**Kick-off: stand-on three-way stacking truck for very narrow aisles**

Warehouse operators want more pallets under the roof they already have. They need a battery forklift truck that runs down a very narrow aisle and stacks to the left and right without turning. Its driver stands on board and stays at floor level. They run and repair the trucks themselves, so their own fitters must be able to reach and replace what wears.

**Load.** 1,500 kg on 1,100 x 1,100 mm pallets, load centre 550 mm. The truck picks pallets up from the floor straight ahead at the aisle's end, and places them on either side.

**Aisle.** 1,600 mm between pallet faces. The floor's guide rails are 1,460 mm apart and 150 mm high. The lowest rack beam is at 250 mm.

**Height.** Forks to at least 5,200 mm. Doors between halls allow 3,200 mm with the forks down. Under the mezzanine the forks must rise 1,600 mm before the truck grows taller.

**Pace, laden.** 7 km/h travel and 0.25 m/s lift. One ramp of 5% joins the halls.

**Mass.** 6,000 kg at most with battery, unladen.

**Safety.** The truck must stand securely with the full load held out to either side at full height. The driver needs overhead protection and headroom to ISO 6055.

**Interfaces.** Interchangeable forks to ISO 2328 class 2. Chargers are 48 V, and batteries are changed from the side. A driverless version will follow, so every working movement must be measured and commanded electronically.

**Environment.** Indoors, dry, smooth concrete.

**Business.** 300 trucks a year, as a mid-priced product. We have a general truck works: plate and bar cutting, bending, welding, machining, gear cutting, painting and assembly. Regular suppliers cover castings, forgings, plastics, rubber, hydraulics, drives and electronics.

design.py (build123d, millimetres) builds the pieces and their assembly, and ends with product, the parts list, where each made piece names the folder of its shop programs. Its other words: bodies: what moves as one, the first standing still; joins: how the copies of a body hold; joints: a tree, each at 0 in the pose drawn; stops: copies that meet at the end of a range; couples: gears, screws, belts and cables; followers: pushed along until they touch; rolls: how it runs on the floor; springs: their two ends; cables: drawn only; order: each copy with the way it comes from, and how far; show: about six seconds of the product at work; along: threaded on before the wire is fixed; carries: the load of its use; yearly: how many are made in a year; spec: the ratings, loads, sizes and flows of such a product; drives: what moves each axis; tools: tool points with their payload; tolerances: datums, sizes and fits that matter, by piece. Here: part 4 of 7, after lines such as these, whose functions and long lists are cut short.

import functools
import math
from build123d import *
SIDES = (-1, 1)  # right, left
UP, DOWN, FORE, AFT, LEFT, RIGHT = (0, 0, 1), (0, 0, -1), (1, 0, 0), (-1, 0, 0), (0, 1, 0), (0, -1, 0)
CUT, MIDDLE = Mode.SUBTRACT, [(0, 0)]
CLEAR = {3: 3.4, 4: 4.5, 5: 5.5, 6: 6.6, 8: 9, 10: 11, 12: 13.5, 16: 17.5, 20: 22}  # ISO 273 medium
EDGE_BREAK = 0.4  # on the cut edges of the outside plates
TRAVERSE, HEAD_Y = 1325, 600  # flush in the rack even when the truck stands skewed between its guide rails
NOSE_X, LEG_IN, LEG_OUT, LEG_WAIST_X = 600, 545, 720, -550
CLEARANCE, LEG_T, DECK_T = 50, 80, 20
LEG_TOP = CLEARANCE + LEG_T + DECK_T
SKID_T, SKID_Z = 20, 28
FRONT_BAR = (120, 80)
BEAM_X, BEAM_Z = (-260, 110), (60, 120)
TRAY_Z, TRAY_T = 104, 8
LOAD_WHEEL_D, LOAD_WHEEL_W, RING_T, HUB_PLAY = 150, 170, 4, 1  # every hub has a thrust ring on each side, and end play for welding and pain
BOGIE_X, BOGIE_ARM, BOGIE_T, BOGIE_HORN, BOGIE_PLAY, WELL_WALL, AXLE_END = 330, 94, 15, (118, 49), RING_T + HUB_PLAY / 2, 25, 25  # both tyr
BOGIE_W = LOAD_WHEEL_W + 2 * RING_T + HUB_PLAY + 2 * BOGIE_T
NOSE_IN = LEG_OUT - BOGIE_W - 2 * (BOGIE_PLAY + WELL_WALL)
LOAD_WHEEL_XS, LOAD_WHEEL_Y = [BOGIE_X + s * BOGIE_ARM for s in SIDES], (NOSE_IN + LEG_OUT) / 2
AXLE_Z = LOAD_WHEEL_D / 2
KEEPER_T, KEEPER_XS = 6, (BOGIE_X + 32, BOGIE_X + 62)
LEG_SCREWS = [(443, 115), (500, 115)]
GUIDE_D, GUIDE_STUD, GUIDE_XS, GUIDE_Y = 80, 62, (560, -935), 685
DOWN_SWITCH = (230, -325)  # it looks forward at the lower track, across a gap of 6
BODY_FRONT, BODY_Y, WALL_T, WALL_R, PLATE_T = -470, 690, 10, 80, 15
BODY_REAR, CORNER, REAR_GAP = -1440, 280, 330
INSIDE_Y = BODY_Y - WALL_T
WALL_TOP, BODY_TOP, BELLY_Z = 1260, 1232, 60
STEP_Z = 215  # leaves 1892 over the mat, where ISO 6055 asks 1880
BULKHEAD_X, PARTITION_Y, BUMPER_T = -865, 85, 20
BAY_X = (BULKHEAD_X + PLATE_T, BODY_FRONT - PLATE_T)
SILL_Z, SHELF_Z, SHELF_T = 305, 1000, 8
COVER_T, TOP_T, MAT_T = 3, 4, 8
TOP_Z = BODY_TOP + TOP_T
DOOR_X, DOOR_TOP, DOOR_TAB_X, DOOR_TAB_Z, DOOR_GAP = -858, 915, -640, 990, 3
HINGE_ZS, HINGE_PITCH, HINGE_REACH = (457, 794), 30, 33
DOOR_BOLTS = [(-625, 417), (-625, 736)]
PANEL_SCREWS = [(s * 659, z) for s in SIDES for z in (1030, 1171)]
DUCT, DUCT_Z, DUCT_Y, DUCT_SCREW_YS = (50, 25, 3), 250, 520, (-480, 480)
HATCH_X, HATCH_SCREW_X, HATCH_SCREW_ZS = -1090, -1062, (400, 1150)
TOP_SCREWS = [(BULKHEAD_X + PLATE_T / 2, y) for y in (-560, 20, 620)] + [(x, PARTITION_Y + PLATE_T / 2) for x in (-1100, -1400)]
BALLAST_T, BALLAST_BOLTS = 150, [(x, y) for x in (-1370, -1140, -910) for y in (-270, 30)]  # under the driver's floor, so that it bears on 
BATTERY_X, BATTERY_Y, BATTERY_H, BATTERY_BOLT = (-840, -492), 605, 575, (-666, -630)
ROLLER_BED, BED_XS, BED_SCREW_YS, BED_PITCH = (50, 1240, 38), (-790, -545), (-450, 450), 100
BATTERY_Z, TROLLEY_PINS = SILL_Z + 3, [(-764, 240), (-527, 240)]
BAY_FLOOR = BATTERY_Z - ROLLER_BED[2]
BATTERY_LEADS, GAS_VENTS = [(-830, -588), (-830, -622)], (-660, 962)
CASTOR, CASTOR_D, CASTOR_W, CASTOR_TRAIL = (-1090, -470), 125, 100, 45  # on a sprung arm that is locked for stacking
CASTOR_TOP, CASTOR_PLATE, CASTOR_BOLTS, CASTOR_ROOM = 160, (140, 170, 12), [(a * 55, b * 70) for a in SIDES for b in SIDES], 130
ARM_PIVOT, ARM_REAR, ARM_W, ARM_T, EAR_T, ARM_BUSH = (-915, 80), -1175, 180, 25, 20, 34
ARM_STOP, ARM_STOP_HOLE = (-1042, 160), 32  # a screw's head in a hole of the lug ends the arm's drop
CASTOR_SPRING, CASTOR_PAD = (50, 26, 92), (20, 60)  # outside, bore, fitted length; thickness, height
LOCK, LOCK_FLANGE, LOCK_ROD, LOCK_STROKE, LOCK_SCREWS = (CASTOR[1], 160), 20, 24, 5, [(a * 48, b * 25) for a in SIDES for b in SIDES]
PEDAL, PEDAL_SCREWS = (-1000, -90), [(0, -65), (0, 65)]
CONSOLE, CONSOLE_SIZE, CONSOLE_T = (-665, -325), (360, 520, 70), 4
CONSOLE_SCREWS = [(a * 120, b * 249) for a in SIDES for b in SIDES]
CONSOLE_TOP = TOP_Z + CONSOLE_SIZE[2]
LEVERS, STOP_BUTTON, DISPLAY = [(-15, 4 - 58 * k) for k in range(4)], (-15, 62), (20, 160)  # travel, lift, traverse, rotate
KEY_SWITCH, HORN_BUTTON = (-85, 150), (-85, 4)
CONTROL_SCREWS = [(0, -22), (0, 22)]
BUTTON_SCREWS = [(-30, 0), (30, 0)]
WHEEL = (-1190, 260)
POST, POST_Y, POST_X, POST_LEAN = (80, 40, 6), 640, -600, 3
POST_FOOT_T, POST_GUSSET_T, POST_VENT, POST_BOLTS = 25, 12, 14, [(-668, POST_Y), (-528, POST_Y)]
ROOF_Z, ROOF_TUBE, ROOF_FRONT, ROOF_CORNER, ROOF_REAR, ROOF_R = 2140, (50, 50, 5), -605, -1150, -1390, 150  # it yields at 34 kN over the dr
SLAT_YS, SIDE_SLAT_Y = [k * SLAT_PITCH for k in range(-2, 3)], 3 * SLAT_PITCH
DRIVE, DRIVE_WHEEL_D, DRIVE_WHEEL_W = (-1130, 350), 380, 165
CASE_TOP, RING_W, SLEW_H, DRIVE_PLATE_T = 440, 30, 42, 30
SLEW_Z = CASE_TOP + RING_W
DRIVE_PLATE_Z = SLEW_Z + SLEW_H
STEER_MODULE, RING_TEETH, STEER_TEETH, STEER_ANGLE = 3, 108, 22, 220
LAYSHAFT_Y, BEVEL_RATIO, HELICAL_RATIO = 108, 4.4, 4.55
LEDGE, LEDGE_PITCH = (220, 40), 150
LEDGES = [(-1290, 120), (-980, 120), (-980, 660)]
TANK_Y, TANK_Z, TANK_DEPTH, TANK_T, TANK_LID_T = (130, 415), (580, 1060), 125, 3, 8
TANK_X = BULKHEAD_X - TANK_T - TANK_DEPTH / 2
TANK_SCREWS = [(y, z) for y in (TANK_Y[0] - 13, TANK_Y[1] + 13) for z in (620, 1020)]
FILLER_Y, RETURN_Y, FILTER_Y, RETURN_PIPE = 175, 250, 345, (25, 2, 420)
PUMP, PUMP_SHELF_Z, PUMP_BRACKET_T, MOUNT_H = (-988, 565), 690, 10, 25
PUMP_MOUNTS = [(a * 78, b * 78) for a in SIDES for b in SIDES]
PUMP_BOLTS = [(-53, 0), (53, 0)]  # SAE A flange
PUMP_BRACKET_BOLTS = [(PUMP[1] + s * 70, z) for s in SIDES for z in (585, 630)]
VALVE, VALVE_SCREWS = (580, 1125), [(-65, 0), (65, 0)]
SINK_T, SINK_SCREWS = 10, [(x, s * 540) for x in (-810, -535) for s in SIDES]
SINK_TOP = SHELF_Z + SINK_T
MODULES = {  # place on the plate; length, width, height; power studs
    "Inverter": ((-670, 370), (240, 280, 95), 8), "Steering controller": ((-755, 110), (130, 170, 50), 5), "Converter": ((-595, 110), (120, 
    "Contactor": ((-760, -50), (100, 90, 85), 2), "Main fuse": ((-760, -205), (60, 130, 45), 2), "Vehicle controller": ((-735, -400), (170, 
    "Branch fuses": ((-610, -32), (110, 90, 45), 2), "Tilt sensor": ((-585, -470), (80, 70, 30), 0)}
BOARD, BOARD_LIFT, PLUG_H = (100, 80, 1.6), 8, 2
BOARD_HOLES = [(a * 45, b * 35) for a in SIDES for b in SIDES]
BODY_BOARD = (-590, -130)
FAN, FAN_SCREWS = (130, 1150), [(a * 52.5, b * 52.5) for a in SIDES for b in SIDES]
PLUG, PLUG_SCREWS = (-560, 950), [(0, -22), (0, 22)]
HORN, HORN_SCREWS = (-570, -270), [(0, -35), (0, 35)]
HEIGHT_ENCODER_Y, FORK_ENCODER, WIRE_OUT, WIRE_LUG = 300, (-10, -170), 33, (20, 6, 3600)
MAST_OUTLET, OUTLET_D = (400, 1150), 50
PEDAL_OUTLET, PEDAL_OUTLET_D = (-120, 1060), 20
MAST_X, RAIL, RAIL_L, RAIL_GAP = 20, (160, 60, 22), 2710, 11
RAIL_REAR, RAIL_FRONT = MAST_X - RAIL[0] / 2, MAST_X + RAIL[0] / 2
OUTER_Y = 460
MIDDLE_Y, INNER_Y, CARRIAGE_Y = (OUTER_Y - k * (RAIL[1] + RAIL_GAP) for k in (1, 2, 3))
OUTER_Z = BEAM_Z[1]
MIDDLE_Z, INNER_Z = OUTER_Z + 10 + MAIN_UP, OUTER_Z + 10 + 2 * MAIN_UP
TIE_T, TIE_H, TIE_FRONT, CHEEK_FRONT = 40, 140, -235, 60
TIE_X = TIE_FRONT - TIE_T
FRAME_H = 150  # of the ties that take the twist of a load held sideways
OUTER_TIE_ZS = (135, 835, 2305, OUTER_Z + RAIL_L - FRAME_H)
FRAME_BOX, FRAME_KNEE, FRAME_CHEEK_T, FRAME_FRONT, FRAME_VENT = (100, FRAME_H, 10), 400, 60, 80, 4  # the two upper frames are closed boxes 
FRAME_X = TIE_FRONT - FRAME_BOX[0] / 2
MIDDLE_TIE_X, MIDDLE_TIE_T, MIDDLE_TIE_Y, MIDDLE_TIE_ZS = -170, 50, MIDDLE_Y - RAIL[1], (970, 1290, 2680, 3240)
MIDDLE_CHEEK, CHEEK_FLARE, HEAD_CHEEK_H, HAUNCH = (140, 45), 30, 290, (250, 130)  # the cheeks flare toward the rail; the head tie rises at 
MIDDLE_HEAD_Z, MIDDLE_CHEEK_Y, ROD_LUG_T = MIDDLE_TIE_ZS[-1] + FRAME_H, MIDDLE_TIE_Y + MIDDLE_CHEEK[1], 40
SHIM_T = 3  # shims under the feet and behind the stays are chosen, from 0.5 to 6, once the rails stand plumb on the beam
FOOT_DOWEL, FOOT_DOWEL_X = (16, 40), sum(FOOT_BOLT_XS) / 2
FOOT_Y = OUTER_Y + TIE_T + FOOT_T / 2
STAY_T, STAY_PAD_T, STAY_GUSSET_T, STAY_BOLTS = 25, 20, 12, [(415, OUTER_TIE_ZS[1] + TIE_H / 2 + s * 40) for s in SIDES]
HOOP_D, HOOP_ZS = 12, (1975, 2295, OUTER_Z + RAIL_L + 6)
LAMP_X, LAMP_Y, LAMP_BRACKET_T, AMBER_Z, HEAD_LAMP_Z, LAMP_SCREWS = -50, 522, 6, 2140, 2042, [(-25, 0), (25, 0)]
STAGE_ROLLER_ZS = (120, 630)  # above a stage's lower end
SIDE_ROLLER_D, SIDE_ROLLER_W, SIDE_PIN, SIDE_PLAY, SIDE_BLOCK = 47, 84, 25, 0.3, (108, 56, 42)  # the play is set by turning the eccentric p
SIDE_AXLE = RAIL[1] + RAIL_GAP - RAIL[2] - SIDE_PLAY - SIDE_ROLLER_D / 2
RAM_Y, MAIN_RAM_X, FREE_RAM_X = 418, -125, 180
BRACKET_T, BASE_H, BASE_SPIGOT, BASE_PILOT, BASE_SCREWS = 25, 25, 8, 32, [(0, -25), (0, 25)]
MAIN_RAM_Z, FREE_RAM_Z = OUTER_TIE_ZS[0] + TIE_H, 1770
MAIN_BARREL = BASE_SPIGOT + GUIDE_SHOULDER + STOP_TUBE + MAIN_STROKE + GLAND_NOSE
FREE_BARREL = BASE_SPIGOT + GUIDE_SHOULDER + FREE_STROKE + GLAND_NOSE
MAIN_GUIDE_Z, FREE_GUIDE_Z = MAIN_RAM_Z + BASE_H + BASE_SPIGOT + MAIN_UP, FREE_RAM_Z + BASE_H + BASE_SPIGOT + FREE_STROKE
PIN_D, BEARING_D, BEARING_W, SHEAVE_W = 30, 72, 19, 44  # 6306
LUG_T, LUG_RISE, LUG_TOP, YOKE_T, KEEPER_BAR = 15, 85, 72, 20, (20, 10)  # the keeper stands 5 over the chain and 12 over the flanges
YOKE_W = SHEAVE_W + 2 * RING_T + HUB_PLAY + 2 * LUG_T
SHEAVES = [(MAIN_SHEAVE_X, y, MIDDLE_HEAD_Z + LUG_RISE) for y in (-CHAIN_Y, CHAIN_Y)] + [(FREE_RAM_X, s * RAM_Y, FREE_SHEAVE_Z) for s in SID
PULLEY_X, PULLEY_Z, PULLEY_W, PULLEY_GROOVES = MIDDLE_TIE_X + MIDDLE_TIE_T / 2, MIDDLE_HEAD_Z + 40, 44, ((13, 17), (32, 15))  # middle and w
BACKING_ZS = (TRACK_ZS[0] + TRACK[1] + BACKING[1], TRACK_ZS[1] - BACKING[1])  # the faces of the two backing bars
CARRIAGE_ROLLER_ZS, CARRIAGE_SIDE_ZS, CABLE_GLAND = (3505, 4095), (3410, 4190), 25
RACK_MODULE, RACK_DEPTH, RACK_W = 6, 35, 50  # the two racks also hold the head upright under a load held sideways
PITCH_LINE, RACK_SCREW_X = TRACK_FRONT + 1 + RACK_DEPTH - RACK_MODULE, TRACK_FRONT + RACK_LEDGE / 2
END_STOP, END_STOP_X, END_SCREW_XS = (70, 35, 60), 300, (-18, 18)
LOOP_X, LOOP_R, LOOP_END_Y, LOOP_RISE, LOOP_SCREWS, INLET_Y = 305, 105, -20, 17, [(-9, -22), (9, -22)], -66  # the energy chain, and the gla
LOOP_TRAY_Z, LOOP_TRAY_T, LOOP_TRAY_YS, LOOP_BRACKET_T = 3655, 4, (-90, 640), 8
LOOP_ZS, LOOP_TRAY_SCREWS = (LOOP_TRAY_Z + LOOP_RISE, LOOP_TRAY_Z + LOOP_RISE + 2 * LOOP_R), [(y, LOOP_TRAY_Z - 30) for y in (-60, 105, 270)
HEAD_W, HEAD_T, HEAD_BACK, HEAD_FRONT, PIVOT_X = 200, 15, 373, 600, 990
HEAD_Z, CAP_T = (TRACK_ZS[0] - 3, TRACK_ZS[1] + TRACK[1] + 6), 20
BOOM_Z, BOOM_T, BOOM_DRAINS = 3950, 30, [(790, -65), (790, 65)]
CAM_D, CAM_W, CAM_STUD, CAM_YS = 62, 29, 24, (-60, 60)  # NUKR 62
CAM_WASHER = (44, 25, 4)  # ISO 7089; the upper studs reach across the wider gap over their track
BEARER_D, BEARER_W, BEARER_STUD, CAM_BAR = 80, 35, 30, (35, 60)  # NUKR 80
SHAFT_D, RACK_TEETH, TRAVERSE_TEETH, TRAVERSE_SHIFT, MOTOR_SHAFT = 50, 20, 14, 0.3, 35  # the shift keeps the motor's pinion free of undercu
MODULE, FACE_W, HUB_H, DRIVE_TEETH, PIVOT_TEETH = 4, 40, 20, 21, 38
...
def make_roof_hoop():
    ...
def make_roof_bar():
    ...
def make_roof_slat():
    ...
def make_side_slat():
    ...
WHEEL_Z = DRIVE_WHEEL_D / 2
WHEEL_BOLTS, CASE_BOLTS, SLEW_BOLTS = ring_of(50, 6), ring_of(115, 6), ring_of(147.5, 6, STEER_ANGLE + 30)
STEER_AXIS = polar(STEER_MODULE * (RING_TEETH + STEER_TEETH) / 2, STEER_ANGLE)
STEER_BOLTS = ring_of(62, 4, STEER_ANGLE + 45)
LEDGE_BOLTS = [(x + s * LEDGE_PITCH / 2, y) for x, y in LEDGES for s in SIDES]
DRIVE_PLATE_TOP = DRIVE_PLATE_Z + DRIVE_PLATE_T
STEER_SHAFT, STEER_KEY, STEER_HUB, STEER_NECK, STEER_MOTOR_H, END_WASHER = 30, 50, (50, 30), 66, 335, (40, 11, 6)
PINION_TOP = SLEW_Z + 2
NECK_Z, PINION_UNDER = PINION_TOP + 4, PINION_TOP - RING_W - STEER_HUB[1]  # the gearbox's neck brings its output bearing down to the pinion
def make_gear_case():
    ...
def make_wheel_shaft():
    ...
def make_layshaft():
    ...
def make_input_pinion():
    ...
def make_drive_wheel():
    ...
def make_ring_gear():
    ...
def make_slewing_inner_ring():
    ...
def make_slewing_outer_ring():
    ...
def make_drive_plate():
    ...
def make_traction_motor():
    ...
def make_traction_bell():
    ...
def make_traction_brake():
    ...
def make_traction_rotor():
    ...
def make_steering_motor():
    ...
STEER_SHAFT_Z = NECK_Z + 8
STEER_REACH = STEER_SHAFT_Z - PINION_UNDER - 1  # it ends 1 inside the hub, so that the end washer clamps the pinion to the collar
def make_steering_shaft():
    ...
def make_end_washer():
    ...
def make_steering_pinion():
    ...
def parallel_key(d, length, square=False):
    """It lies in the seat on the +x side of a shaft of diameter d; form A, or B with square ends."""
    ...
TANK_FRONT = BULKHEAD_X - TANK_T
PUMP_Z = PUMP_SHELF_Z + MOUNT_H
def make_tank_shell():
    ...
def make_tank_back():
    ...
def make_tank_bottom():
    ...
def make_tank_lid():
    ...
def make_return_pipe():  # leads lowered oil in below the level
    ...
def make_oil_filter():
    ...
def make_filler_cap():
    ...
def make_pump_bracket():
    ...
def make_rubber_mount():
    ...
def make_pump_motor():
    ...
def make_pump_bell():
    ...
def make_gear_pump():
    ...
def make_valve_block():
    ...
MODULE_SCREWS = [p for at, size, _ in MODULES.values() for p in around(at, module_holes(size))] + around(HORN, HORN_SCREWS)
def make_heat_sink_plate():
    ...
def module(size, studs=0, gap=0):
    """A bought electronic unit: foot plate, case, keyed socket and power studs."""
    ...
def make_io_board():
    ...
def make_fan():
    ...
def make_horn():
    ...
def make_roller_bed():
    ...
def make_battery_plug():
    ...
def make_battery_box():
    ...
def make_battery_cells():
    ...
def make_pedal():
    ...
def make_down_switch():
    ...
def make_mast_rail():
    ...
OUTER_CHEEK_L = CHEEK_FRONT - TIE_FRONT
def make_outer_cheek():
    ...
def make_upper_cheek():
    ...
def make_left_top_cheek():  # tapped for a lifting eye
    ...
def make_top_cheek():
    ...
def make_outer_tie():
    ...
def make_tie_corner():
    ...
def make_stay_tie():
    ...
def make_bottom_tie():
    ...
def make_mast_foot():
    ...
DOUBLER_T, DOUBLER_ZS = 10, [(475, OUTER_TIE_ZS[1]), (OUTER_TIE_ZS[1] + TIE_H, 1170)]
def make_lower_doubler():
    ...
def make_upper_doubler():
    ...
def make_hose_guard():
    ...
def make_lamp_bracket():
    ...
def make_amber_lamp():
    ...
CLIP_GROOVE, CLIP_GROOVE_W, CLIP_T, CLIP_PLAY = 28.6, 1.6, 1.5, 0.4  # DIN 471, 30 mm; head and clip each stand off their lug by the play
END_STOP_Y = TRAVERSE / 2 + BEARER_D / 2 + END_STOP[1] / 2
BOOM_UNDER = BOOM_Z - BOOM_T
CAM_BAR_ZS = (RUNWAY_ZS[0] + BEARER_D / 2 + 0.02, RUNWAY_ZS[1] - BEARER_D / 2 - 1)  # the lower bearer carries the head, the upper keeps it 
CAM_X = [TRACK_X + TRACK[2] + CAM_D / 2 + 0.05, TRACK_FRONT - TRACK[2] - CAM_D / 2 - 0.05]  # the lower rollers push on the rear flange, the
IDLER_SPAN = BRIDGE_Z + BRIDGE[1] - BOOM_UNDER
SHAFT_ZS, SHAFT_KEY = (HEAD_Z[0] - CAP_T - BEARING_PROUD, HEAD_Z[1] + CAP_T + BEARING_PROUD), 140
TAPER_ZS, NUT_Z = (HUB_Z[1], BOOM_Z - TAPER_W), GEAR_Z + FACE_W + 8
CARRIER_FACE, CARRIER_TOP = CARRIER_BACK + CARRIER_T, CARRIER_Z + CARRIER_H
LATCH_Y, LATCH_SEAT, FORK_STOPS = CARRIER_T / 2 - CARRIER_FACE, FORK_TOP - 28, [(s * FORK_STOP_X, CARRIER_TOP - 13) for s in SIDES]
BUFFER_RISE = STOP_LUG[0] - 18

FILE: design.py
def make_carrier_plate(edge=EDGE_BREAK):  # 15 plate in the standard's hook gap of 16
    with BuildPart() as plate:
        with BuildSketch(Plane.XZ):
            span(-CARRIER_W / 2, CARRIER_W / 2, CARRIER_Z, CARRIER_TOP, r=10)
            for s in SIDES:
                with Locations((s * 290, CARRIER_Z + CARRIER_H / 2)):  # sight holes
                    SlotOverall(140, 70, rotation=90, mode=CUT)
            holes(15, [(s * 18, CARRIER_TOP - 23) for s in SIDES] + [(65 * k - 10, CARRIER_Z + up) for k in range(3) for up in (18, 102)])
            holes(10, FORK_STOPS)
            with Locations(*[(x, CARRIER_TOP) for x in FORK_XS]), GridLocations(NOTCH_PITCH, 0, 3, 1):  # for the forks' latches
                Rectangle(NOTCH[0], 2 * NOTCH[1], mode=CUT)
        extrude(amount=CARRIER_T)
        break_edges(plate, CARRIER_T, edge)
    return plate.part


def make_carrier_rib():
    end = CARRIER_W / 2 - 20
    with BuildPart() as rib:
        with BuildSketch():
            outline((-end, -CARRIER_BACK), (end, -CARRIER_BACK), (end, 30 - CARRIER_BACK), (95, 90, 30), (-95, 90, 30), (-end, 30 - CARRIER_BACK))
            holes(HUB_D + 0.3, [(0, 0)])
        extrude(amount=RIB_T)
    return rib.part


def make_carrier_spine():
    with BuildPart() as spine:
        with BuildSketch(Plane.YZ):
            span(-CARRIER_BACK, 60, RIB_ZS[0] + RIB_T, RIB_ZS[1])
        extrude(amount=RIB_T / 2, both=True)
    return spine.part


def make_carrier_hub():
    r, neck = HUB_D / 2, HOUSING_Z - 12
    with BuildPart() as hub:
        turned((0, HUB_Z[0]), (r - 1, HUB_Z[0]), (r, HUB_Z[0] + 1), (r, neck - 3), (r - 3, neck), (50, neck), (50, HUB_Z[1] - 1), (49, HUB_Z[1]), (0, HUB_Z[1]))
        keyed_bore(HUB_SEAT, *HUB_Z)
    return hub.part


def make_stop_lug():
    width, t = STOP_LUG
    with BuildPart() as lug:
        block(-width / 2, width / 2, -t, 0, 0, width)
        rod(8, t, (0, 0, BUFFER_RISE), RIGHT, CUT)
    return lug.part


def make_buffer():
    d, height = BUFFER
    with BuildPart() as buffer:
        turned((0, -10), (4, -10), (4, 0), (d / 2, 0), (d / 2, height, 3), (0, height))
    return buffer.part


def make_fork():  # a forged arm with welded hooks, as fork makers sell it
    back, under = -CARRIER_FACE - HOOK_PLAY, CARRIER_Z - HOOK_PLAY
    face, hook = back - FORK_T, back + HOOK_GAP
    tip, top = face - FORK_L, FORK_Z + FORK_T
    with BuildPart() as fork:
        with BuildSketch(Plane.YZ):
            outline((back, under), (back, CARRIER_TOP), (hook, CARRIER_TOP), (hook, CARRIER_TOP - 22), (hook + 24, CARRIER_TOP - 22), (hook + 24, FORK_TOP, 35), (face, FORK_TOP, 30),
                    (face, top, 25), (tip, top, 4), (tip, top - 14, 4), (tip + 480, FORK_Z), (hook + 22, FORK_Z, 30), (hook + 22, CARRIER_Z + 16), (hook, CARRIER_Z + 16), (hook, under))
            holes(6, [(y, z) for y in (back, hook) for z in (under, CARRIER_TOP)])  # reliefs for the carrier's edges
        extrude(amount=FORK_W / 2, both=True)
        rod(LATCH_D + 0.2, FORK_TOP - CARRIER_TOP, (0, LATCH_Y, CARRIER_TOP), UP, CUT)
        rod(LATCH_THREAD, FORK_TOP - LATCH_SEAT + 2, (0, LATCH_Y, FORK_TOP), DOWN, CUT)
    return fork.part


def make_fork_latch():  # a spring holds its pin down in a notch; it is lifted by the knob to move the fork
    tip, seat, r = CARRIER_TOP - NOTCH[1] + 1 - FORK_TOP, LATCH_SEAT - FORK_TOP, LATCH_D / 2
    with BuildPart() as latch:
        turned((0, tip), (r - 1, tip), (r, tip + 1), (r, seat), (LATCH_THREAD / 2, seat), (LATCH_THREAD / 2, 0), (5, 0), (5, 6), (14, 6), (14, 10, 2), (0, 10))
        hexagon(24, 0, 3)
    return latch.part


# ---------------------------------------------------------------- standard parts

CAP, BUTTON, GRUB = "ISO4762", "ISO7380", "ISO4026"
HEADS = {CAP: {3: (5.5, 3, 2.5), 4: (7, 4, 3), 5: (8.5, 5, 4), 6: (10, 6, 5), 8: (13, 8, 6), 10: (16, 10, 8), 12: (18, 12, 10), 16: (24, 16, 14), 20: (30, 20, 17)},
         BUTTON: {4: (7.6, 2.2, 2.5), 5: (9.5, 2.75, 3), 6: (10.5, 3.3, 4), 8: (14, 4.4, 5), 10: (17.5, 5.5, 6)}}  # across, high, key
# Cap screws are class 10.9; every screw of the running gear, mast and head goes in with threadlocker, which is not listed
SCREWS = {
    "Keeper screw": (CAP, 8, 20), "Guide roller bolt": (CAP, 12, 80), "Castor bolt": (CAP, 12, 35), "Ballast bolt": (BUTTON, 10, 40), "Pedal screw": (CAP, 6, 16), "Switch screw": (CAP, 6, 12),
    "Leg screw": (BUTTON, 6, 10), "Lock screw": (CAP, 12, 35), "Arm stop screw": (CAP, 12, 16), "Pinion screw": (CAP, 10, 25), "Runway screw": (BUTTON, 8, 25),
    "Wheel bolt": (CAP, 12, 35), "Gear case bolt": (CAP, 10, 110), "Slewing bolt": (CAP, 10, 50), "Steering motor screw": (CAP, 8, 30), "Drive plate bolt": (CAP, 12, 55), "Set screw": (GRUB, 8, 10),
    "Tank screw": (CAP, 8, 16), "Filter screw": (CAP, 6, 16), "Pump bracket bolt": (CAP, 12, 25), "Pump bolt": (CAP, 10, 30), "Mount screw": (CAP, 8, 25), "Valve screw": (CAP, 8, 80),
    "Plate screw": (CAP, 6, 16), "Module screw": (CAP, 6, 14), "Board screw": (CAP, 3, 16), "Fan screw": (CAP, 4, 35), "Plug screw": (CAP, 6, 45), "Battery bolt": (CAP, 12, 70), "Bed screw": (BUTTON, 8, 16),
    "Hinge screw": (BUTTON, 6, 12), "Rear door screw": (BUTTON, 6, 12), "Panel screw": (CAP, 6, 16), "Duct screw": (BUTTON, 6, 35), "Top cover screw": (BUTTON, 6, 16),
    "Console screw": (BUTTON, 4, 8), "Control screw": (BUTTON, 4, 12), "Sensor screw": (BUTTON, 5, 12), "Guard bolt": (CAP, 16, 50),
    "Mast foot bolt": (CAP, 20, 140), "Stay bolt": (CAP, 16, 50), "Ram screw": (CAP, 8, 35), "Guide screw": (CAP, 16, 50), "Rod bolt": (CAP, 16, 65), "Yoke bolt": (CAP, 16, 50), "Lamp screw": (CAP, 6, 20),
    "Rail cap screw": (CAP, 10, 30), "Side block screw": (BUTTON, 6, 25), "Encoder screw": (CAP, 6, 16), "Chain keeper screw": (CAP, 6, 20), "Pulley bolt": (CAP, 16, 50),
    "Rack screw": (CAP, 8, 40), "End stop screw": (CAP, 10, 80), "Tray screw": (BUTTON, 6, 16), "Chain end screw": (BUTTON, 4, 8),
    "Retainer screw": (BUTTON, 5, 12), "Gearmotor screw": (CAP, 8, 30), "Traverse stool screw": (CAP, 8, 130), "Rotation stool screw": (CAP, 8, 90), "Housing bolt": (CAP, 12, 45),
    "Driver screw": (CAP, 6, 14), "Bracket screw": (CAP, 5, 12), "Angle encoder screw": (BUTTON, 4, 10), "Column screw": (BUTTON, 6, 12), "Hood screw": (BUTTON, 6, 12), "Fork stop screw": (CAP, 10, 12)}


@functools.cache
def screw(standard, d, length):
    with BuildPart() as part:
        tip = min(0.6, 0.12 * d)
        turned((0, -length), (d / 2 - tip, -length), (d / 2, tip - length), (d / 2, 0), (0, 0))
        across, high, key = HEADS[standard][d] if standard in HEADS else (d, 0, d / 2)
        if standard == CAP:
            turned((0, 0), (across / 2, 0), (across / 2, 0.9 * high), (0.44 * across, high), (0, high))
        if standard == BUTTON:
            turned((0, 0), (across / 2, 0), (across / 2, 0.2 * high), (0.4 * across, 0.65 * high), (0.25 * across, high), (0, high))
        hexagon(key, high - 0.55 * (high or d), high, CUT)
    return part.part


NUTS = {6: (10, 5.2), 16: (24, 14.8)}  # ISO 4032: across flats, high


def nut(d):
    with BuildPart() as part:
        hexagon(NUTS[d][0], 0, NUTS[d][1])
        rod(d, NUTS[d][1], mode=CUT)
    return part.part


# ---------------------------------------------------------------- places

def seat(at, out=UP, x=None):
    """A place whose z points out of the face that a piece sits on."""
    return Plane(at, x_dir=x, z_dir=out).location


def at_each(piece, places):
    return [place * piece for place in places]


def both_sides(y=0, x=0, z=0):
    return [Pos(x, s * y, z) for s in SIDES]


def turned_over(z, x=0):
    """A flat piece drawn on the left serves on the right upside down."""
    return [Pos(x, 0, z) * Rot(180, 0, 0), Pos(x, 0, z)]


def facing_in(x, y, z):
    return [Pos(x, -y, z), Pos(x, y, z) * Rot(0, 0, 180)]


def on_top(points, z, out=UP):
    return [seat((*p, z), out) for p in points]


def on_front(points, x, out=FORE):
    return [seat((x, *p), out) for p in points]


def within(frames, points, z=0, flip=0):
    return [frame * Pos(*p, z) * Rot(flip, 0, 0) for frame in frames for p in points]


def screws(name, places):
    return at_each(screw(*SCREWS[name]), places)


def key_top(d):
    return d / 2 + KEYS[d][1] - KEYS[d][2]


BOGIES = [seat((BOGIE_X, s * LOAD_WHEEL_Y, AXLE_Z), (0, s, 0)) for s in SIDES]
LOAD_WHEELS = [seat((x, s * LOAD_WHEEL_Y, AXLE_Z), (0, s, 0)) for s in SIDES for x in LOAD_WHEEL_XS]
GUIDE_ROLLERS = [Pos(x, s * GUIDE_Y, LEG_TOP - DECK_T) for s in SIDES for x in GUIDE_XS]
CASTOR_AXLE, CASTOR_HINGE = seat((CASTOR[0] - CASTOR_TRAIL, CASTOR[1], CASTOR_D / 2), LEFT), seat((ARM_PIVOT[0], CASTOR[1], ARM_PIVOT[1]), LEFT)
CASTOR_PIN, LOCK_SEAT = CASTOR_HINGE * Rot(180, 0, 0), seat((BAY_X[0], *LOCK), FORE, LEFT)
DRIVE_AXLE = seat((*DRIVE, WHEEL_Z), LEFT)
TRACTION = Pos(*DRIVE, DRIVE_PLATE_Z)
STEER_MOTOR = Pos(*around(DRIVE, [STEER_AXIS])[0], DRIVE_PLATE_TOP)
STEER_PHASE = STEER_ANGLE - 180 / STEER_TEETH  # a gap of the pinion faces a tooth of the ring
STEER_SPINDLE = STEER_MOTOR * Pos(0, 0, STEER_SHAFT_Z - DRIVE_PLATE_TOP) * Rot(0, 0, STEER_PHASE)
STEER_PINION = STEER_SPINDLE * Pos(0, 0, PINION_TOP - STEER_SHAFT_Z) * Rot(180, 0, 0)
STEER_END = STEER_PINION * Pos(0, 0, PINION_TOP - PINION_UNDER)
LID_Z = TANK_Z[1] + TANK_LID_T
BOARDS = [Pos(*BODY_BOARD, SINK_TOP), seat((HEAD_BACK + HEAD_T, HEAD_Y, HEAD_BOARD_Z), FORE, RIGHT)]
HINGES = [Pos(DOOR_X, -BODY_Y, z) for z in HINGE_ZS]
LEVER_SEATS, SWITCH_SEATS, BUTTON_SEAT, DISPLAY_SEAT = ([Pos(*p, CONSOLE_TOP - CONSOLE_WALL) for p in around(CONSOLE, c)] for c in (LEVERS, [KEY_SWITCH, HORN_BUTTON], [STOP_BUTTON], [DISPLAY]))
STAGES = [(OUTER_Y, OUTER_Z), (MIDDLE_Y, MIDDLE_Z), (INNER_Y, INNER_Z)]
STUBS = [seat((MAST_X, s * y, z), (0, s, 0)) for y, zs in [(y, [z + up for up in STAGE_ROLLER_ZS]) for y, z in STAGES[1:]] + [(CARRIAGE_Y, CARRIAGE_ROLLER_ZS)] for s in SIDES for z in zs]
RAIL_CAPS = [place for y, z in STAGES for place in facing_in(MAST_X, y, z + RAIL_L)]
SIDE_BLOCKS = [  # at the foot of each moving stage, on the carriage, and inside the top of the outer and middle rails
    *[seat((MAST_X, s * y, z), (0, s, 0), (-s, 0, 0)) for y, z in [(y, z + SIDE_BLOCK[1] / 2) for y, z in STAGES[1:]] + [(CARRIAGE_Y, z) for z in CARRIAGE_SIDE_ZS] for s in SIDES],
    *[seat((MAST_X, s * (y - RAIL[2]), z + RAIL_L - SIDE_BLOCK[1] / 2), (0, -s, 0), (s, 0, 0)) for y, z in STAGES[:2] for s in SIDES]]
SIDE_AXLES = [place * seat((0, 0, SIDE_AXLE), FORE) for place in SIDE_BLOCKS]
RAMS = facing_in(MAIN_RAM_X, RAM_Y, MAIN_RAM_Z) + facing_in(FREE_RAM_X, RAM_Y, FREE_RAM_Z)
GLANDS = [ram * Pos(0, 0, BASE_H + length) for ram, length in zip(RAMS, [MAIN_BARREL] * 2 + [FREE_BARREL] * 2)]
GUIDES = both_sides(RAM_Y, MAIN_RAM_X, MAIN_GUIDE_Z) + both_sides(RAM_Y, FREE_RAM_X, FREE_GUIDE_Z)
SHEAVE_AXES = (RIGHT, LEFT, LEFT, RIGHT)  # from each pin's head to its circlip
SHEAVE_HUBS = [seat(at, axis) for at, axis in zip(SHEAVES, SHEAVE_AXES)]
CHAIN_KEEPERS = [Pos(x, y, z + LUG_TOP) for x, y, z in SHEAVES]
IDLER = Pos(IDLER_X, HEAD_Y, GEAR_Z + SHEAVE_W / 2)
IDLER_PIN = seat((IDLER_X, HEAD_Y, BOOM_UNDER + IDLER_SPAN / 2), DOWN)
CIRCLIPS = [pin * Pos(0, 0, width / 2 + CLIP_PLAY + 0.05) for pin, width in [(hub, YOKE_W) for hub in SHEAVE_HUBS] + [(IDLER_PIN, IDLER_SPAN), (CASTOR_PIN, CASTOR_SPAN)]]
HUBS = [(hub, LOAD_WHEEL_W) for hub in LOAD_WHEELS] + [(hub, SHEAVE_W) for hub in SHEAVE_HUBS + [IDLER]]
BEARINGS = [hub * Pos(0, 0, z) for hub, w in HUBS for z in (-w / 2, w / 2 - BEARING_W)]
THRUST_RINGS = [hub * Pos(0, 0, z) for hub, w in HUBS[:-1] for z in (-w / 2 - RING_T, w / 2)] + [Pos(IDLER_X, HEAD_Y, BOOM_Z + k * RING_T) for k in (0, 1)]
THRUST_RINGS += [bogie * Pos(0, 0, z) for bogie in BOGIES for z in (-BOGIE_W / 2 - RING_T, BOGIE_W / 2)]
THRUST_RINGS += [IDLER * Pos(0, 0, SHEAVE_W / 2)] + [CASTOR_HINGE * Pos(0, 0, z) for z in (-EAR_OUT - RING_T, EAR_OUT)]
FRAME_ZS = [z + FRAME_H / 2 for z in OUTER_TIE_ZS[2:]]
FRAME_CHEEK_Y = OUTER_Y + FRAME_CHEEK_T / 2
MIDDLE_CHEEKS = [place for z in MIDDLE_TIE_ZS for place in both_sides(MIDDLE_CHEEK_Y - MIDDLE_CHEEK[1] / 2, RAIL_REAR - MIDDLE_CHEEK[0] / 2, z)]
LAMP_SEATS = [[seat((LAMP_X, s * LAMP_Y, z), FORE, LEFT) for s in SIDES] for z in (AMBER_Z, HEAD_LAMP_Z)]
HEIGHT_ENCODERS = [seat((TIE_FRONT, HEIGHT_ENCODER_Y, OUTER_TIE_ZS[0] + TIE_H / 2), AFT, LEFT), seat((*FORK_ENCODER, BEAM_Z[1]), DOWN, LEFT)]
PULLEY = seat((PULLEY_X, 0, PULLEY_Z), FORE)
RACKS = [Pos(RACK_SCREW_X, 0, z) for z in PINION_ZS]
END_STOPS = [seat((END_STOP_X, s * END_STOP_Y, z), out, FORE) for z, out in zip(BACKING_ZS, (UP, DOWN)) for s in SIDES]
CHAIN_ENDS = [Pos(LOOP_X, LOOP_END_Y, LOOP_TRAY_Z), Pos(LOOP_X, HEAD_Y + LOOP_END_Y, LOOP_ZS[1] + LOOP_RISE) * Rot(0, 180, 0)]
HEAD, PIVOT = Pos(0, HEAD_Y, 0), Pos(PIVOT_X, HEAD_Y, 0)

CAMS = [seat((x, HEAD_Y + y, z), out) for x, z, out in ((CAM_X[0], HEAD_Z[0], UP), (CAM_X[1], HEAD_Z[1] - CAM_WASHER[2], DOWN)) for y in CAM_YS]
BEARERS = [seat((HEAD_BACK - CAM_BAR[0], HEAD_Y, z), AFT) for z in CAM_BAR_ZS]
RACK_PINIONS = [Pos(SHAFT_X, HEAD_Y, PINION_ZS[0]), Pos(SHAFT_X, HEAD_Y, PINION_ZS[1] + RACK_W) * Rot(180, 0, 0)]
SHAFT = Pos(SHAFT_X, HEAD_Y, 0)
SHAFT_ENDS = [SHAFT * seat((0, 0, z), out, FORE) for z, out in zip(SHAFT_ZS, (DOWN, UP))]
RETAINERS = within(SHAFT_ENDS, MIDDLE, -BEARING_PROUD)
MOTOR_PHASES = (180 / TRAVERSE_TEETH, 0)  # a gap of the traverse motor's pinion faces a tooth of its wheel, a tooth of the rotation motor's pinion a gap
DRIVE_PINIONS = [Pos(x, HEAD_Y, z + FACE_W) * Rot(0, 0, phase) * Rot(180, 0, 0) for (x, z), phase in zip(HEAD_MOTORS, MOTOR_PHASES)]
MOTOR_PLATES = [Pos(x, HEAD_Y, z + MOTOR_RISE) for x, z in HEAD_MOTORS]
MOTOR_FACES = within(MOTOR_PLATES, MIDDLE, MOTOR_PLATE_T)
MOTOR_SPINDLES = [face * Rot(0, 0, phase) for face, phase in zip(MOTOR_FACES, MOTOR_PHASES)]
STOOL_FEET = [Pos(x, HEAD_Y, z) for (x, _), z in zip(HEAD_MOTORS, (HEAD_Z[0], BOOM_Z))]
HEAD_DRIVER_SEAT = seat((HEAD_BACK + HEAD_T, HEAD_Y, HEAD_DRIVER_Z), FORE, UP)
STOP_LUGS = [PIVOT * Pos(s * STOP_R, -STOP_TONGUE / 2 - BUFFER[1], RIB_ZS[1] + RIB_T) for s in SIDES]
TAPERS = [PIVOT * Pos(0, 0, TAPER_ZS[0]), PIVOT * Pos(0, 0, BOOM_Z) * Rot(180, 0, 0)]
SET_SCREWS = [hub * seat((key_top(d) + SCREWS["Set screw"][2], 0, width + HUB_H / 2), FORE)
              for hubs, d, width in (([STEER_PINION], STEER_SHAFT, RING_W), (DRIVE_PINIONS, MOTOR_SHAFT, FACE_W), (RACK_PINIONS, SHAFT_D, RACK_W)) for hub in hubs]

if __name__ == "__main__":
    assembly = Compound(children=[
        Pos(0, 0, 0) * make_mast_beam(),  # Mast beam-1
        Pos(0, 0, 0) * make_right_leg(),  # Right leg-1
        Pos(0, 0, 0) * make_left_leg(),  # Left leg-1
        *at_each(make_leg_deck(), turned_over(LEG_TOP - DECK_T / 2)),  # Leg deck
        *at_each(make_skid(), both_sides(LEG_OUT - SKID_T / 2) + both_sides(NOSE_IN + SKID_T / 2)),  # Skid
        Pos(NOSE_X - FRONT_BAR[0] / 2, 0, LEG_TOP - FRONT_BAR[1] / 2) * make_front_bar(),  # Front bar-1
        *at_each(make_mast_pad(), both_sides(FOOT_Y, z=BEAM_Z[1])),  # Mast pad
        *at_each(dowel(*FOOT_DOWEL), both_sides(FOOT_Y, FOOT_DOWEL_X, LEG_TOP - FOOT_DOWEL[1] / 2)),  # Mast dowel
        Pos(0, 0, TRAY_Z) * make_front_tray(),  # Front tray-1
        Pos(0, 0, TRAY_Z) * make_rear_tray(),  # Rear tray-1
        Pos(BODY_FRONT, 0, 0) * make_front_wall(),  # Front wall-1
        Pos(BULKHEAD_X, 0, 0) * make_bulkhead(),  # Bulkhead-1
        Pos(0, PARTITION_Y, 0) * make_partition(),  # Partition-1
        Pos(0, 0, 0) * make_right_wall(),  # Right wall-1
        Pos(0, 0, 0) * make_left_wall(),  # Left wall-1
        Pos(BODY_REAR, 0, 0) * make_bumper(),  # Bumper-1
        Pos(0, 0, STEP_Z) * make_floor(),  # Floor-1
        Pos(0, 0, BAY_FLOOR) * make_battery_shelf(),  # Battery shelf-1
        Pos(0, 0, SHELF_Z) * make_control_shelf(),  # Control shelf-1
        *at_each(make_post_pad(), turned_over(BODY_TOP - POST_FOOT_T / 2)),  # Post pad
        *at_each(make_stay(), both_sides(OUTER_Y + STAY_T / 2)),  # Stay
        *at_each(make_stay_gusset(), turned_over(OUTER_TIE_ZS[1] + TIE_H + 10 - STAY_GUSSET_T / 2)),  # Stay gusset
        *at_each(make_stay_pad(), turned_over(OUTER_TIE_ZS[1] + TIE_H / 2, TIE_X - SHIM_T)),  # Stay pad
        *at_each(make_stay_shim(), turned_over(OUTER_TIE_ZS[1] + TIE_H / 2, TIE_X)),  # Stay shim
        *at_each(make_foot_shim(), [place * Pos(0, FOOT_Y, 0) for place in turned_over(LEG_TOP + SHIM_T / 2)]),  # Foot shim
        *at_each(make_drive_ledge(), [Pos(*p, DRIVE_PLATE_Z - LEDGE[1] / 2) for p in LEDGES]),  # Drive ledge
        Pos(0, 0, FLOOR_UNDER) * make_ballast(),  # Ballast-1
        *screws("Ballast bolt", on_top(BALLAST_BOLTS, STEP_Z)),  # Ballast bolt

        *at_each(make_load_wheel(), LOAD_WHEELS),  # Load wheel
        *at_each(make_load_axle(), LOAD_WHEELS),  # Load axle
        *at_each(make_bogie_plate(), [Pos(BOGIE_X, s * (LOAD_WHEEL_Y + side * (BOGIE_W - BOGIE_T) / 2), AXLE_Z) for s in SIDES for side in SIDES]),  # Bogie plate
        *at_each(make_bogie_pin(), within(BOGIES, MIDDLE, NOSE_IN - LOAD_WHEEL_Y)),  # Bogie pin
        *at_each(make_wheel_spacer(), within(LOAD_WHEELS, MIDDLE, BEARING_W - LOAD_WHEEL_W / 2)),  # Wheel spacer
        *at_each(race(44.6, PIN_D, BEARING_W, inner=1), BEARINGS),  # Bearing inner ring
        *at_each(race(BEARING_D, 44.7, BEARING_W, outer=1), BEARINGS),  # Bearing outer ring
        *at_each(make_thrust_ring(), THRUST_RINGS),  # Thrust ring
        *at_each(make_axle_keeper(), both_sides(NOSE_IN - KEEPER_T / 2)),  # Axle keeper
        *screws("Keeper screw", [seat((x, s * (NOSE_IN - KEEPER_T), AXLE_Z), (0, -s, 0)) for s in SIDES for x in KEEPER_XS]),  # Keeper screw
        *screws("Leg screw", [seat((x, s * LEG_OUT, z), (0, s, 0)) for s in SIDES for x, z in LEG_SCREWS]),  # Leg screw
        *at_each(make_guide_roller_stud(), GUIDE_ROLLERS),  # Guide roller stud
        *at_each(make_guide_roller(), GUIDE_ROLLERS),  # Guide roller
        *screws("Guide roller bolt", within(GUIDE_ROLLERS, MIDDLE, -GUIDE_STUD, 180)),  # Guide roller bolt
        Pos(*CASTOR) * make_castor_plate(),  # Castor plate-1
        Pos(*CASTOR) * make_castor_fork(),  # Castor fork-1
        CASTOR_AXLE * make_castor_wheel(),  # Castor wheel-1
        *screws("Castor bolt", on_top(around(CASTOR, CASTOR_BOLTS), CASTOR_UNDER, DOWN)),  # Castor bolt
        Pos(0, CASTOR[1], CASTOR_TOP) * make_castor_arm(),  # Castor arm-1
        Pos(PAD_X - CASTOR_PAD[0] / 2, *LOCK) * make_castor_pad(),  # Castor pad-1
        seat((PAD_X, *LOCK), FORE) * make_rest_button(),  # Rest button-1
        *at_each(make_castor_ear(), [Pos(0, CASTOR[1] + s * (EAR_OUT - EAR_T / 2), 0) for s in SIDES]),  # Castor ear
        *at_each(race(ARM_BUSH + 0.04, PIN_D + 0.06, EAR_T, outer=0.8, inner=0.3), [CASTOR_HINGE * Pos(0, 0, z) for z in (-EAR_OUT, ARM_W / 2)]),  # Arm bush
        *screws("Arm stop screw", [seat((ARM_STOP[0], CASTOR[1] + EAR_OUT, ARM_STOP[1]), LEFT)]),  # Arm stop screw
        *at_each(make_castor_lug(), [Pos(0, CASTOR[1] + s * (LUG_IN + EAR_T / 2), 0) for s in SIDES]),  # Castor lug
        CASTOR_PIN * make_castor_pin(),  # Castor pin-1
        seat((PAD_X, *LOCK), FORE) * sleeve(*CASTOR_SPRING),  # Castor spring-1
        LOCK_SEAT * make_castor_lock(),  # Castor lock-1
        LOCK_SEAT * make_lock_plunger(),  # Lock plunger-1
        *screws("Lock screw", within([LOCK_SEAT], LOCK_SCREWS, LOCK_FLANGE)),  # Lock screw
        Pos(0, 0, STEP_Z) * make_floor_mat(),  # Floor mat-1
        Pos(*PEDAL, STEP_Z) * make_pedal(),  # Pedal-1
        *screws("Pedal screw", on_top(around(PEDAL, PEDAL_SCREWS), STEP_Z + 6)),  # Pedal screw
        Pos(*DOWN_SWITCH, TRAY_Z + TRAY_T) * make_down_switch(),  # Down switch-1
        *screws("Switch screw", on_top(around(DOWN_SWITCH, BUTTON_SCREWS), TRAY_Z + TRAY_T + 6)),  # Switch screw

        Pos(0, 0, DRIVE_PLATE_Z) * make_drive_plate(),  # Drive plate-1
        *screws("Drive plate bolt", on_top(LEDGE_BOLTS, DRIVE_PLATE_TOP)),  # Drive plate bolt
        Pos(*DRIVE, SLEW_Z) * make_slewing_outer_ring(),  # Slewing outer ring-1
        Pos(*DRIVE, SLEW_Z) * make_slewing_inner_ring(),  # Slewing inner ring-1
        *screws("Slewing bolt", on_top(around(DRIVE, SLEW_BOLTS), DRIVE_PLATE_TOP)),  # Slewing bolt
        Pos(*DRIVE, CASE_TOP) * make_ring_gear(),  # Ring gear-1
        Pos(*DRIVE) * make_gear_case(),  # Gear case-1
        Pos(*DRIVE) * make_input_pinion(),  # Input pinion-1
        Pos(DRIVE[0], DRIVE[1] + LAYSHAFT_Y) * make_layshaft(),  # Layshaft-1
        DRIVE_AXLE * make_wheel_shaft(),  # Wheel shaft-1
        DRIVE_AXLE * make_drive_wheel(),  # Drive wheel-1
        *screws("Wheel bolt", within([DRIVE_AXLE], WHEEL_BOLTS, -58, 180)),  # Wheel bolt
        TRACTION * make_traction_motor(),  # Traction motor-1
        TRACTION * make_traction_bell(),  # Traction bell-1
        TRACTION * make_traction_brake(),  # Traction brake-1
        TRACTION * make_traction_rotor(),  # Traction rotor-1
        *screws("Gear case bolt", within([TRACTION], CASE_BOLTS, 15)),  # Gear case bolt
        STEER_MOTOR * make_steering_motor(),  # Steering motor-1
        STEER_SPINDLE * make_steering_shaft(),  # Steering shaft-1
        *screws("Steering motor screw", within([STEER_MOTOR], STEER_BOLTS, 12)),  # Steering motor screw
        STEER_PINION * make_steering_pinion(),  # Steering pinion-1
        STEER_SPINDLE * Pos(0, 0, STEER_KEY / 2 + 4 - STEER_REACH) * parallel_key(STEER_SHAFT, STEER_KEY),  # Steering key-1
        STEER_END * make_end_washer(),  # End washer-1
        *screws("Pinion screw", within([STEER_END], MIDDLE, END_WASHER[2])),  # Pinion screw
        *screws("Set screw", SET_SCREWS),  # Set screw

        Pos(BULKHEAD_X, 0, 0) * make_tank_back(),  # Tank back-1
        Pos(0, 0, 0) * make_tank_shell(),  # Tank shell-1
        Pos(0, 0, TANK_Z[0]) * make_tank_bottom(),  # Tank bottom-1
        Pos(0, 0, TANK_Z[1]) * make_tank_lid(),  # Tank lid-1
        Pos(TANK_X, RETURN_Y, TANK_Z[1] - RETURN_PIPE[2]) * make_return_pipe(),  # Return pipe-1
        *screws("Tank screw", on_front(TANK_SCREWS, TANK_FRONT, AFT)),  # Tank screw
        Pos(TANK_X, FILTER_Y, LID_Z) * make_oil_filter(),  # Oil filter-1
        *screws("Filter screw", on_top(ring_of(46, 2, 90, (TANK_X, FILTER_Y)), LID_Z + 8)),  # Filter screw
        Pos(TANK_X, FILLER_Y, LID_Z) * make_filler_cap(),  # Filler cap-1
        Pos(0, PUMP[1], 0) * make_pump_bracket(),  # Pump bracket-1
        *screws("Pump bracket bolt", on_front(PUMP_BRACKET_BOLTS, BULKHEAD_X - PUMP_BRACKET_T, AFT)),  # Pump bracket bolt
        *at_each(make_rubber_mount(), on_top(around(PUMP, PUMP_MOUNTS), PUMP_SHELF_Z)),  # Rubber mount
        Pos(*PUMP, PUMP_Z) * make_pump_motor(),  # Pump motor-1
        Pos(*PUMP, PUMP_Z) * make_pump_bell(),  # Pump bell-1
        Pos(*PUMP, PUMP_Z) * make_gear_pump(),  # Gear pump-1
        *screws("Pump bolt", on_top(around(PUMP, PUMP_BOLTS), PUMP_Z - 14, DOWN)),  # Pump bolt
        *screws("Mount screw", on_top(around(PUMP, PUMP_MOUNTS), PUMP_Z + 15)),  # Mount screw
        seat((BULKHEAD_X, *VALVE), AFT, LEFT) * make_valve_block(),  # Valve block-1
        *screws("Valve screw", on_front(around(VALVE, VALVE_SCREWS), BULKHEAD_X - 65, AFT)),  # Valve screw

        Pos(0, 0, SHELF_Z) * make_heat_sink_plate(),  # Heat sink plate-1
        *screws("Plate screw", on_top(SINK_SCREWS, SINK_TOP)),  # Plate screw
        Pos(*MODULES["Inverter"][0], SINK_TOP) * module(*MODULES["Inverter"][1:]),  # Inverter-1
        Pos(*MODULES["Steering controller"][0], SINK_TOP) * module(*MODULES["Steering controller"][1:]),  # Steering controller-1
        Pos(*MODULES["Converter"][0], SINK_TOP) * module(*MODULES["Converter"][1:]),  # Converter-1
        Pos(*MODULES["Contactor"][0], SINK_TOP) * module(*MODULES["Contactor"][1:]),  # Contactor-1
        Pos(*MODULES["Main fuse"][0], SINK_TOP) * module(*MODULES["Main fuse"][1:]),  # Main fuse-1
        Pos(*MODULES["Vehicle controller"][0], SINK_TOP) * module(*MODULES["Vehicle controller"][1:]),  # Vehicle controller-1
        Pos(*MODULES["Branch fuses"][0], SINK_TOP) * module(*MODULES["Branch fuses"][1:]),  # Branch fuses-1
        Pos(*MODULES["Tilt sensor"][0], SINK_TOP) * module(*MODULES["Tilt sensor"][1:]),  # Tilt sensor-1
        Pos(*HORN, SINK_TOP) * make_horn(),  # Horn-1
        *screws("Module screw", on_top(MODULE_SCREWS, SINK_TOP + 6)),  # Module screw
        *at_each(make_io_board(), within(BOARDS, MIDDLE, BOARD_LIFT)),  # IO board
        *at_each(sleeve(6, 3.2, BOARD_LIFT), within(BOARDS, BOARD_HOLES)),  # Board spacer
        *screws("Board screw", within(BOARDS, BOARD_HOLES, BOARD_LIFT + BOARD[2])),  # Board screw
        seat((BAY_X[0], *FAN), FORE, LEFT) * make_fan(),  # Fan-1
        *screws("Fan screw", on_front(around(FAN, FAN_SCREWS), BAY_X[0] + 25)),  # Fan screw
        seat((BAY_X[0], *PLUG), FORE, LEFT) * make_battery_plug(),  # Battery plug-1
        *screws("Plug screw", on_front(around(PLUG, PLUG_SCREWS), BAY_X[0] + 34)),  # Plug screw
        *at_each(make_shelf_bush(), on_top(BATTERY_LEADS, SHELF_Z - SHELF_T)),  # Shelf bush
        *at_each(make_roller_bed(), [Pos(x, 0, BAY_FLOOR) for x in BED_XS]),  # Roller bed
        *screws("Bed screw", on_top([(x, y) for x in BED_XS for y in BED_SCREW_YS], BAY_FLOOR + 3)),  # Bed screw
        Pos(0, 0, BATTERY_Z) * make_battery_box(),  # Battery box-1
        Pos(0, 0, BATTERY_Z) * make_battery_cells(),  # Battery cells-1
        Pos(*BATTERY_BOLT, BAY_FLOOR) * sleeve(30, CLEAR[12], ROLLER_BED[2]),  # Battery spacer-1
        *screws("Battery bolt", on_top([BATTERY_BOLT], BATTERY_Z + 10)),  # Battery bolt

        Pos(0, 0, 0) * make_battery_door(),  # Battery door-1
        *at_each(make_wall_leaf(), HINGES),  # Wall leaf
        *at_each(make_door_leaf(), HINGES),  # Door leaf
        *screws("Hinge screw", [hinge * seat((side * HINGE_REACH, -3, s * HINGE_PITCH / 2), RIGHT) for side in SIDES for hinge in HINGES for s in SIDES]),  # Hinge screw
        *at_each(nut(6), [hinge * seat((HINGE_REACH, COVER_T, s * HINGE_PITCH / 2), LEFT) for hinge in HINGES for s in SIDES]),  # Hinge nut
        *at_each(make_door_bolt(), on_front(DOOR_BOLTS, BODY_FRONT + COVER_T)),  # Door bolt
        Pos(0, 0, 0) * make_rear_door(),  # Rear door-1
        *screws("Rear door screw", [seat((HATCH_SCREW_X, BODY_Y + COVER_T, z), LEFT) for z in HATCH_SCREW_ZS] + on_front([(PARTITION_Y + PLATE_T / 2, z) for z in HATCH_SCREW_ZS], BODY_REAR - COVER_T, AFT)),  # Rear door screw
        Pos(BODY_FRONT, 0, 0) * make_vent_panel(),  # Vent panel-1
        seat((BODY_FRONT, *MAST_OUTLET), FORE) * make_grommet(),  # Grommet-1
        seat((BULKHEAD_X, *PEDAL_OUTLET), FORE) * make_cable_bush(),  # Cable bush-1
        *screws("Panel screw", on_front(PANEL_SCREWS, BODY_FRONT + COVER_T)),  # Panel screw
        seat((BODY_FRONT + DUCT[1], 0, DUCT_Z), LEFT, DOWN) * make_cable_duct(),  # Cable duct-1
        *at_each(sleeve(12, CLEAR[6], DUCT[1] - DUCT[2]), on_front([(y, DUCT_Z) for y in DUCT_SCREW_YS], BODY_FRONT)),  # Duct spacer
        *screws("Duct screw", on_front([(y, DUCT_Z) for y in DUCT_SCREW_YS], BODY_FRONT + DUCT[1])),  # Duct screw
        Pos(0, 0, BODY_TOP) * make_top_cover(),  # Top cover-1
        *screws("Top cover screw", on_top(TOP_SCREWS, TOP_Z)),  # Top cover screw
        Pos(0, 0, TOP_Z) * make_desk_mat(),  # Desk mat-1
        Pos(*CONSOLE, TOP_Z) * make_console(),  # Console-1
        *screws("Console screw", on_top(around(CONSOLE, CONSOLE_SCREWS), TOP_Z + CONSOLE_WALL)),  # Console screw
        *at_each(make_lever_base(), LEVER_SEATS),  # Lever base
        LEVER_SEATS[0] * make_travel_lever(),  # Travel lever-1
        *at_each(make_finger_lever(), LEVER_SEATS[1:]),  # Finger lever
        SWITCH_SEATS[0] * make_key_switch(),  # Key switch-1
        SWITCH_SEATS[1] * make_horn_button(),  # Horn button-1
        BUTTON_SEAT[0] * make_stop_button(),  # Stop button-1
        DISPLAY_SEAT[0] * Pos(0, 0, CONSOLE_WALL) * make_display(),  # Display-1
        *screws("Control screw", within(LEVER_SEATS + SWITCH_SEATS, CONTROL_SCREWS, CONSOLE_WALL) + within(BUTTON_SEAT, BUTTON_SCREWS, CONSOLE_WALL) + within(DISPLAY_SEAT, BUTTON_SCREWS, 0, 180)),  # Control screw
        Pos(*WHEEL, BODY_TOP) * make_steering_sensor(),  # Steering sensor-1

        Pos(*WHEEL, BODY_TOP) * make_steering_spindle(),  # Steering spindle-1
        Pos(*WHEEL, BODY_TOP) * make_steering_wheel(),  # Steering wheel-1
        *screws("Sensor screw", on_top(around(WHEEL, BUTTON_SCREWS), TOP_Z)),  # Sensor screw
        Pos(0, HIP_PAD_T / 2 - INSIDE_Y, 0) * make_hip_pad(),  # Hip pad-1
        *at_each(make_post_foot(), both_sides(POST_Y, z=BODY_TOP)),  # Post foot
        *at_each(make_post(), [place * Rot(0, -POST_LEAN, 0) for place in both_sides(POST_Y, POST_X, POST_Z[0])]),  # Post
        *at_each(make_post_gusset(), both_sides(POST_Y)),  # Post gusset
        Pos(0, 0, ROOF_Z) * make_roof_hoop(),  # Roof hoop-1
        Pos(ROOF_FRONT - ROOF_TUBE[0] / 2, 0, ROOF_Z) * make_roof_bar(),  # Roof bar-1
        *at_each(make_roof_slat(), [Pos((SLAT_FRONT + ROOF_REAR + ROOF_TUBE[0] / 2) / 2, y, ROOF_Z) for y in SLAT_YS]),  # Roof slat
        *at_each(make_side_slat(), [place * Pos(0, SIDE_SLAT_Y, 0) for place in turned_over(ROOF_Z)]),  # Side slat
        *screws("Guard bolt", on_top([(x, s * y) for s in SIDES for x, y in POST_BOLTS], POST_Z[0])),  # Guard bolt

        *at_each(make_mast_rail(), [place for y, z in STAGES for place in facing_in(MAST_X, y, z)]),  # Mast rail
        *at_each(make_outer_cheek(), [place for z in OUTER_TIE_ZS[:2] for place in both_sides(OUTER_Y + TIE_T / 2, CHEEK_FRONT - OUTER_CHEEK_L / 2, z + TIE_H / 2)]),  # Outer cheek
        *at_each(make_upper_cheek(), [place * Pos(0, FRAME_CHEEK_Y, 0) for place in turned_over(FRAME_ZS[0])]),  # Upper cheek
        Pos(0, -FRAME_CHEEK_Y, FRAME_ZS[1]) * make_top_cheek(),  # Top cheek-1
        Pos(0, FRAME_CHEEK_Y, FRAME_ZS[1]) * make_left_top_cheek(),  # Left top cheek-1
        Pos(TIE_X + TIE_T / 2, 0, OUTER_TIE_ZS[0] + TIE_H / 2) * make_bottom_tie(),  # Bottom tie-1
        Pos(TIE_X + TIE_T / 2, 0, OUTER_TIE_ZS[1] + TIE_H / 2) * make_stay_tie(),  # Stay tie-1
        *at_each(make_outer_tie(), [Pos(FRAME_X, 0, z) * Rot(0, 0, 90) for z in FRAME_ZS]),  # Outer tie
        *at_each(make_tie_corner(), [place * Pos(0, FRAME_KNEE, 0) * Rot(0, 0, 45) for z in FRAME_ZS for place in turned_over(z, FRAME_X)]),  # Tie corner
        *at_each(make_mast_foot(), both_sides(FOOT_Y, z=LEG_TOP + SHIM_T)),  # Mast foot
        *at_each(make_lower_doubler(), both_sides(OUTER_Y + DOUBLER_T / 2)),  # Lower doubler
        *at_each(make_upper_doubler(), both_sides(OUTER_Y + DOUBLER_T / 2)),  # Upper doubler
        *at_each(make_hose_guard(), [Pos(0, 0, z) for z in HOOP_ZS]),  # Hose guard
        *at_each(make_lamp_bracket(), [Pos(LAMP_X - LAMP_BRACKET_T / 2, 0, 0) * Rot(0, 0, turn) for turn in (180, 0)]),  # Lamp bracket
        *at_each(make_amber_lamp(), LAMP_SEATS[0]),  # Amber lamp
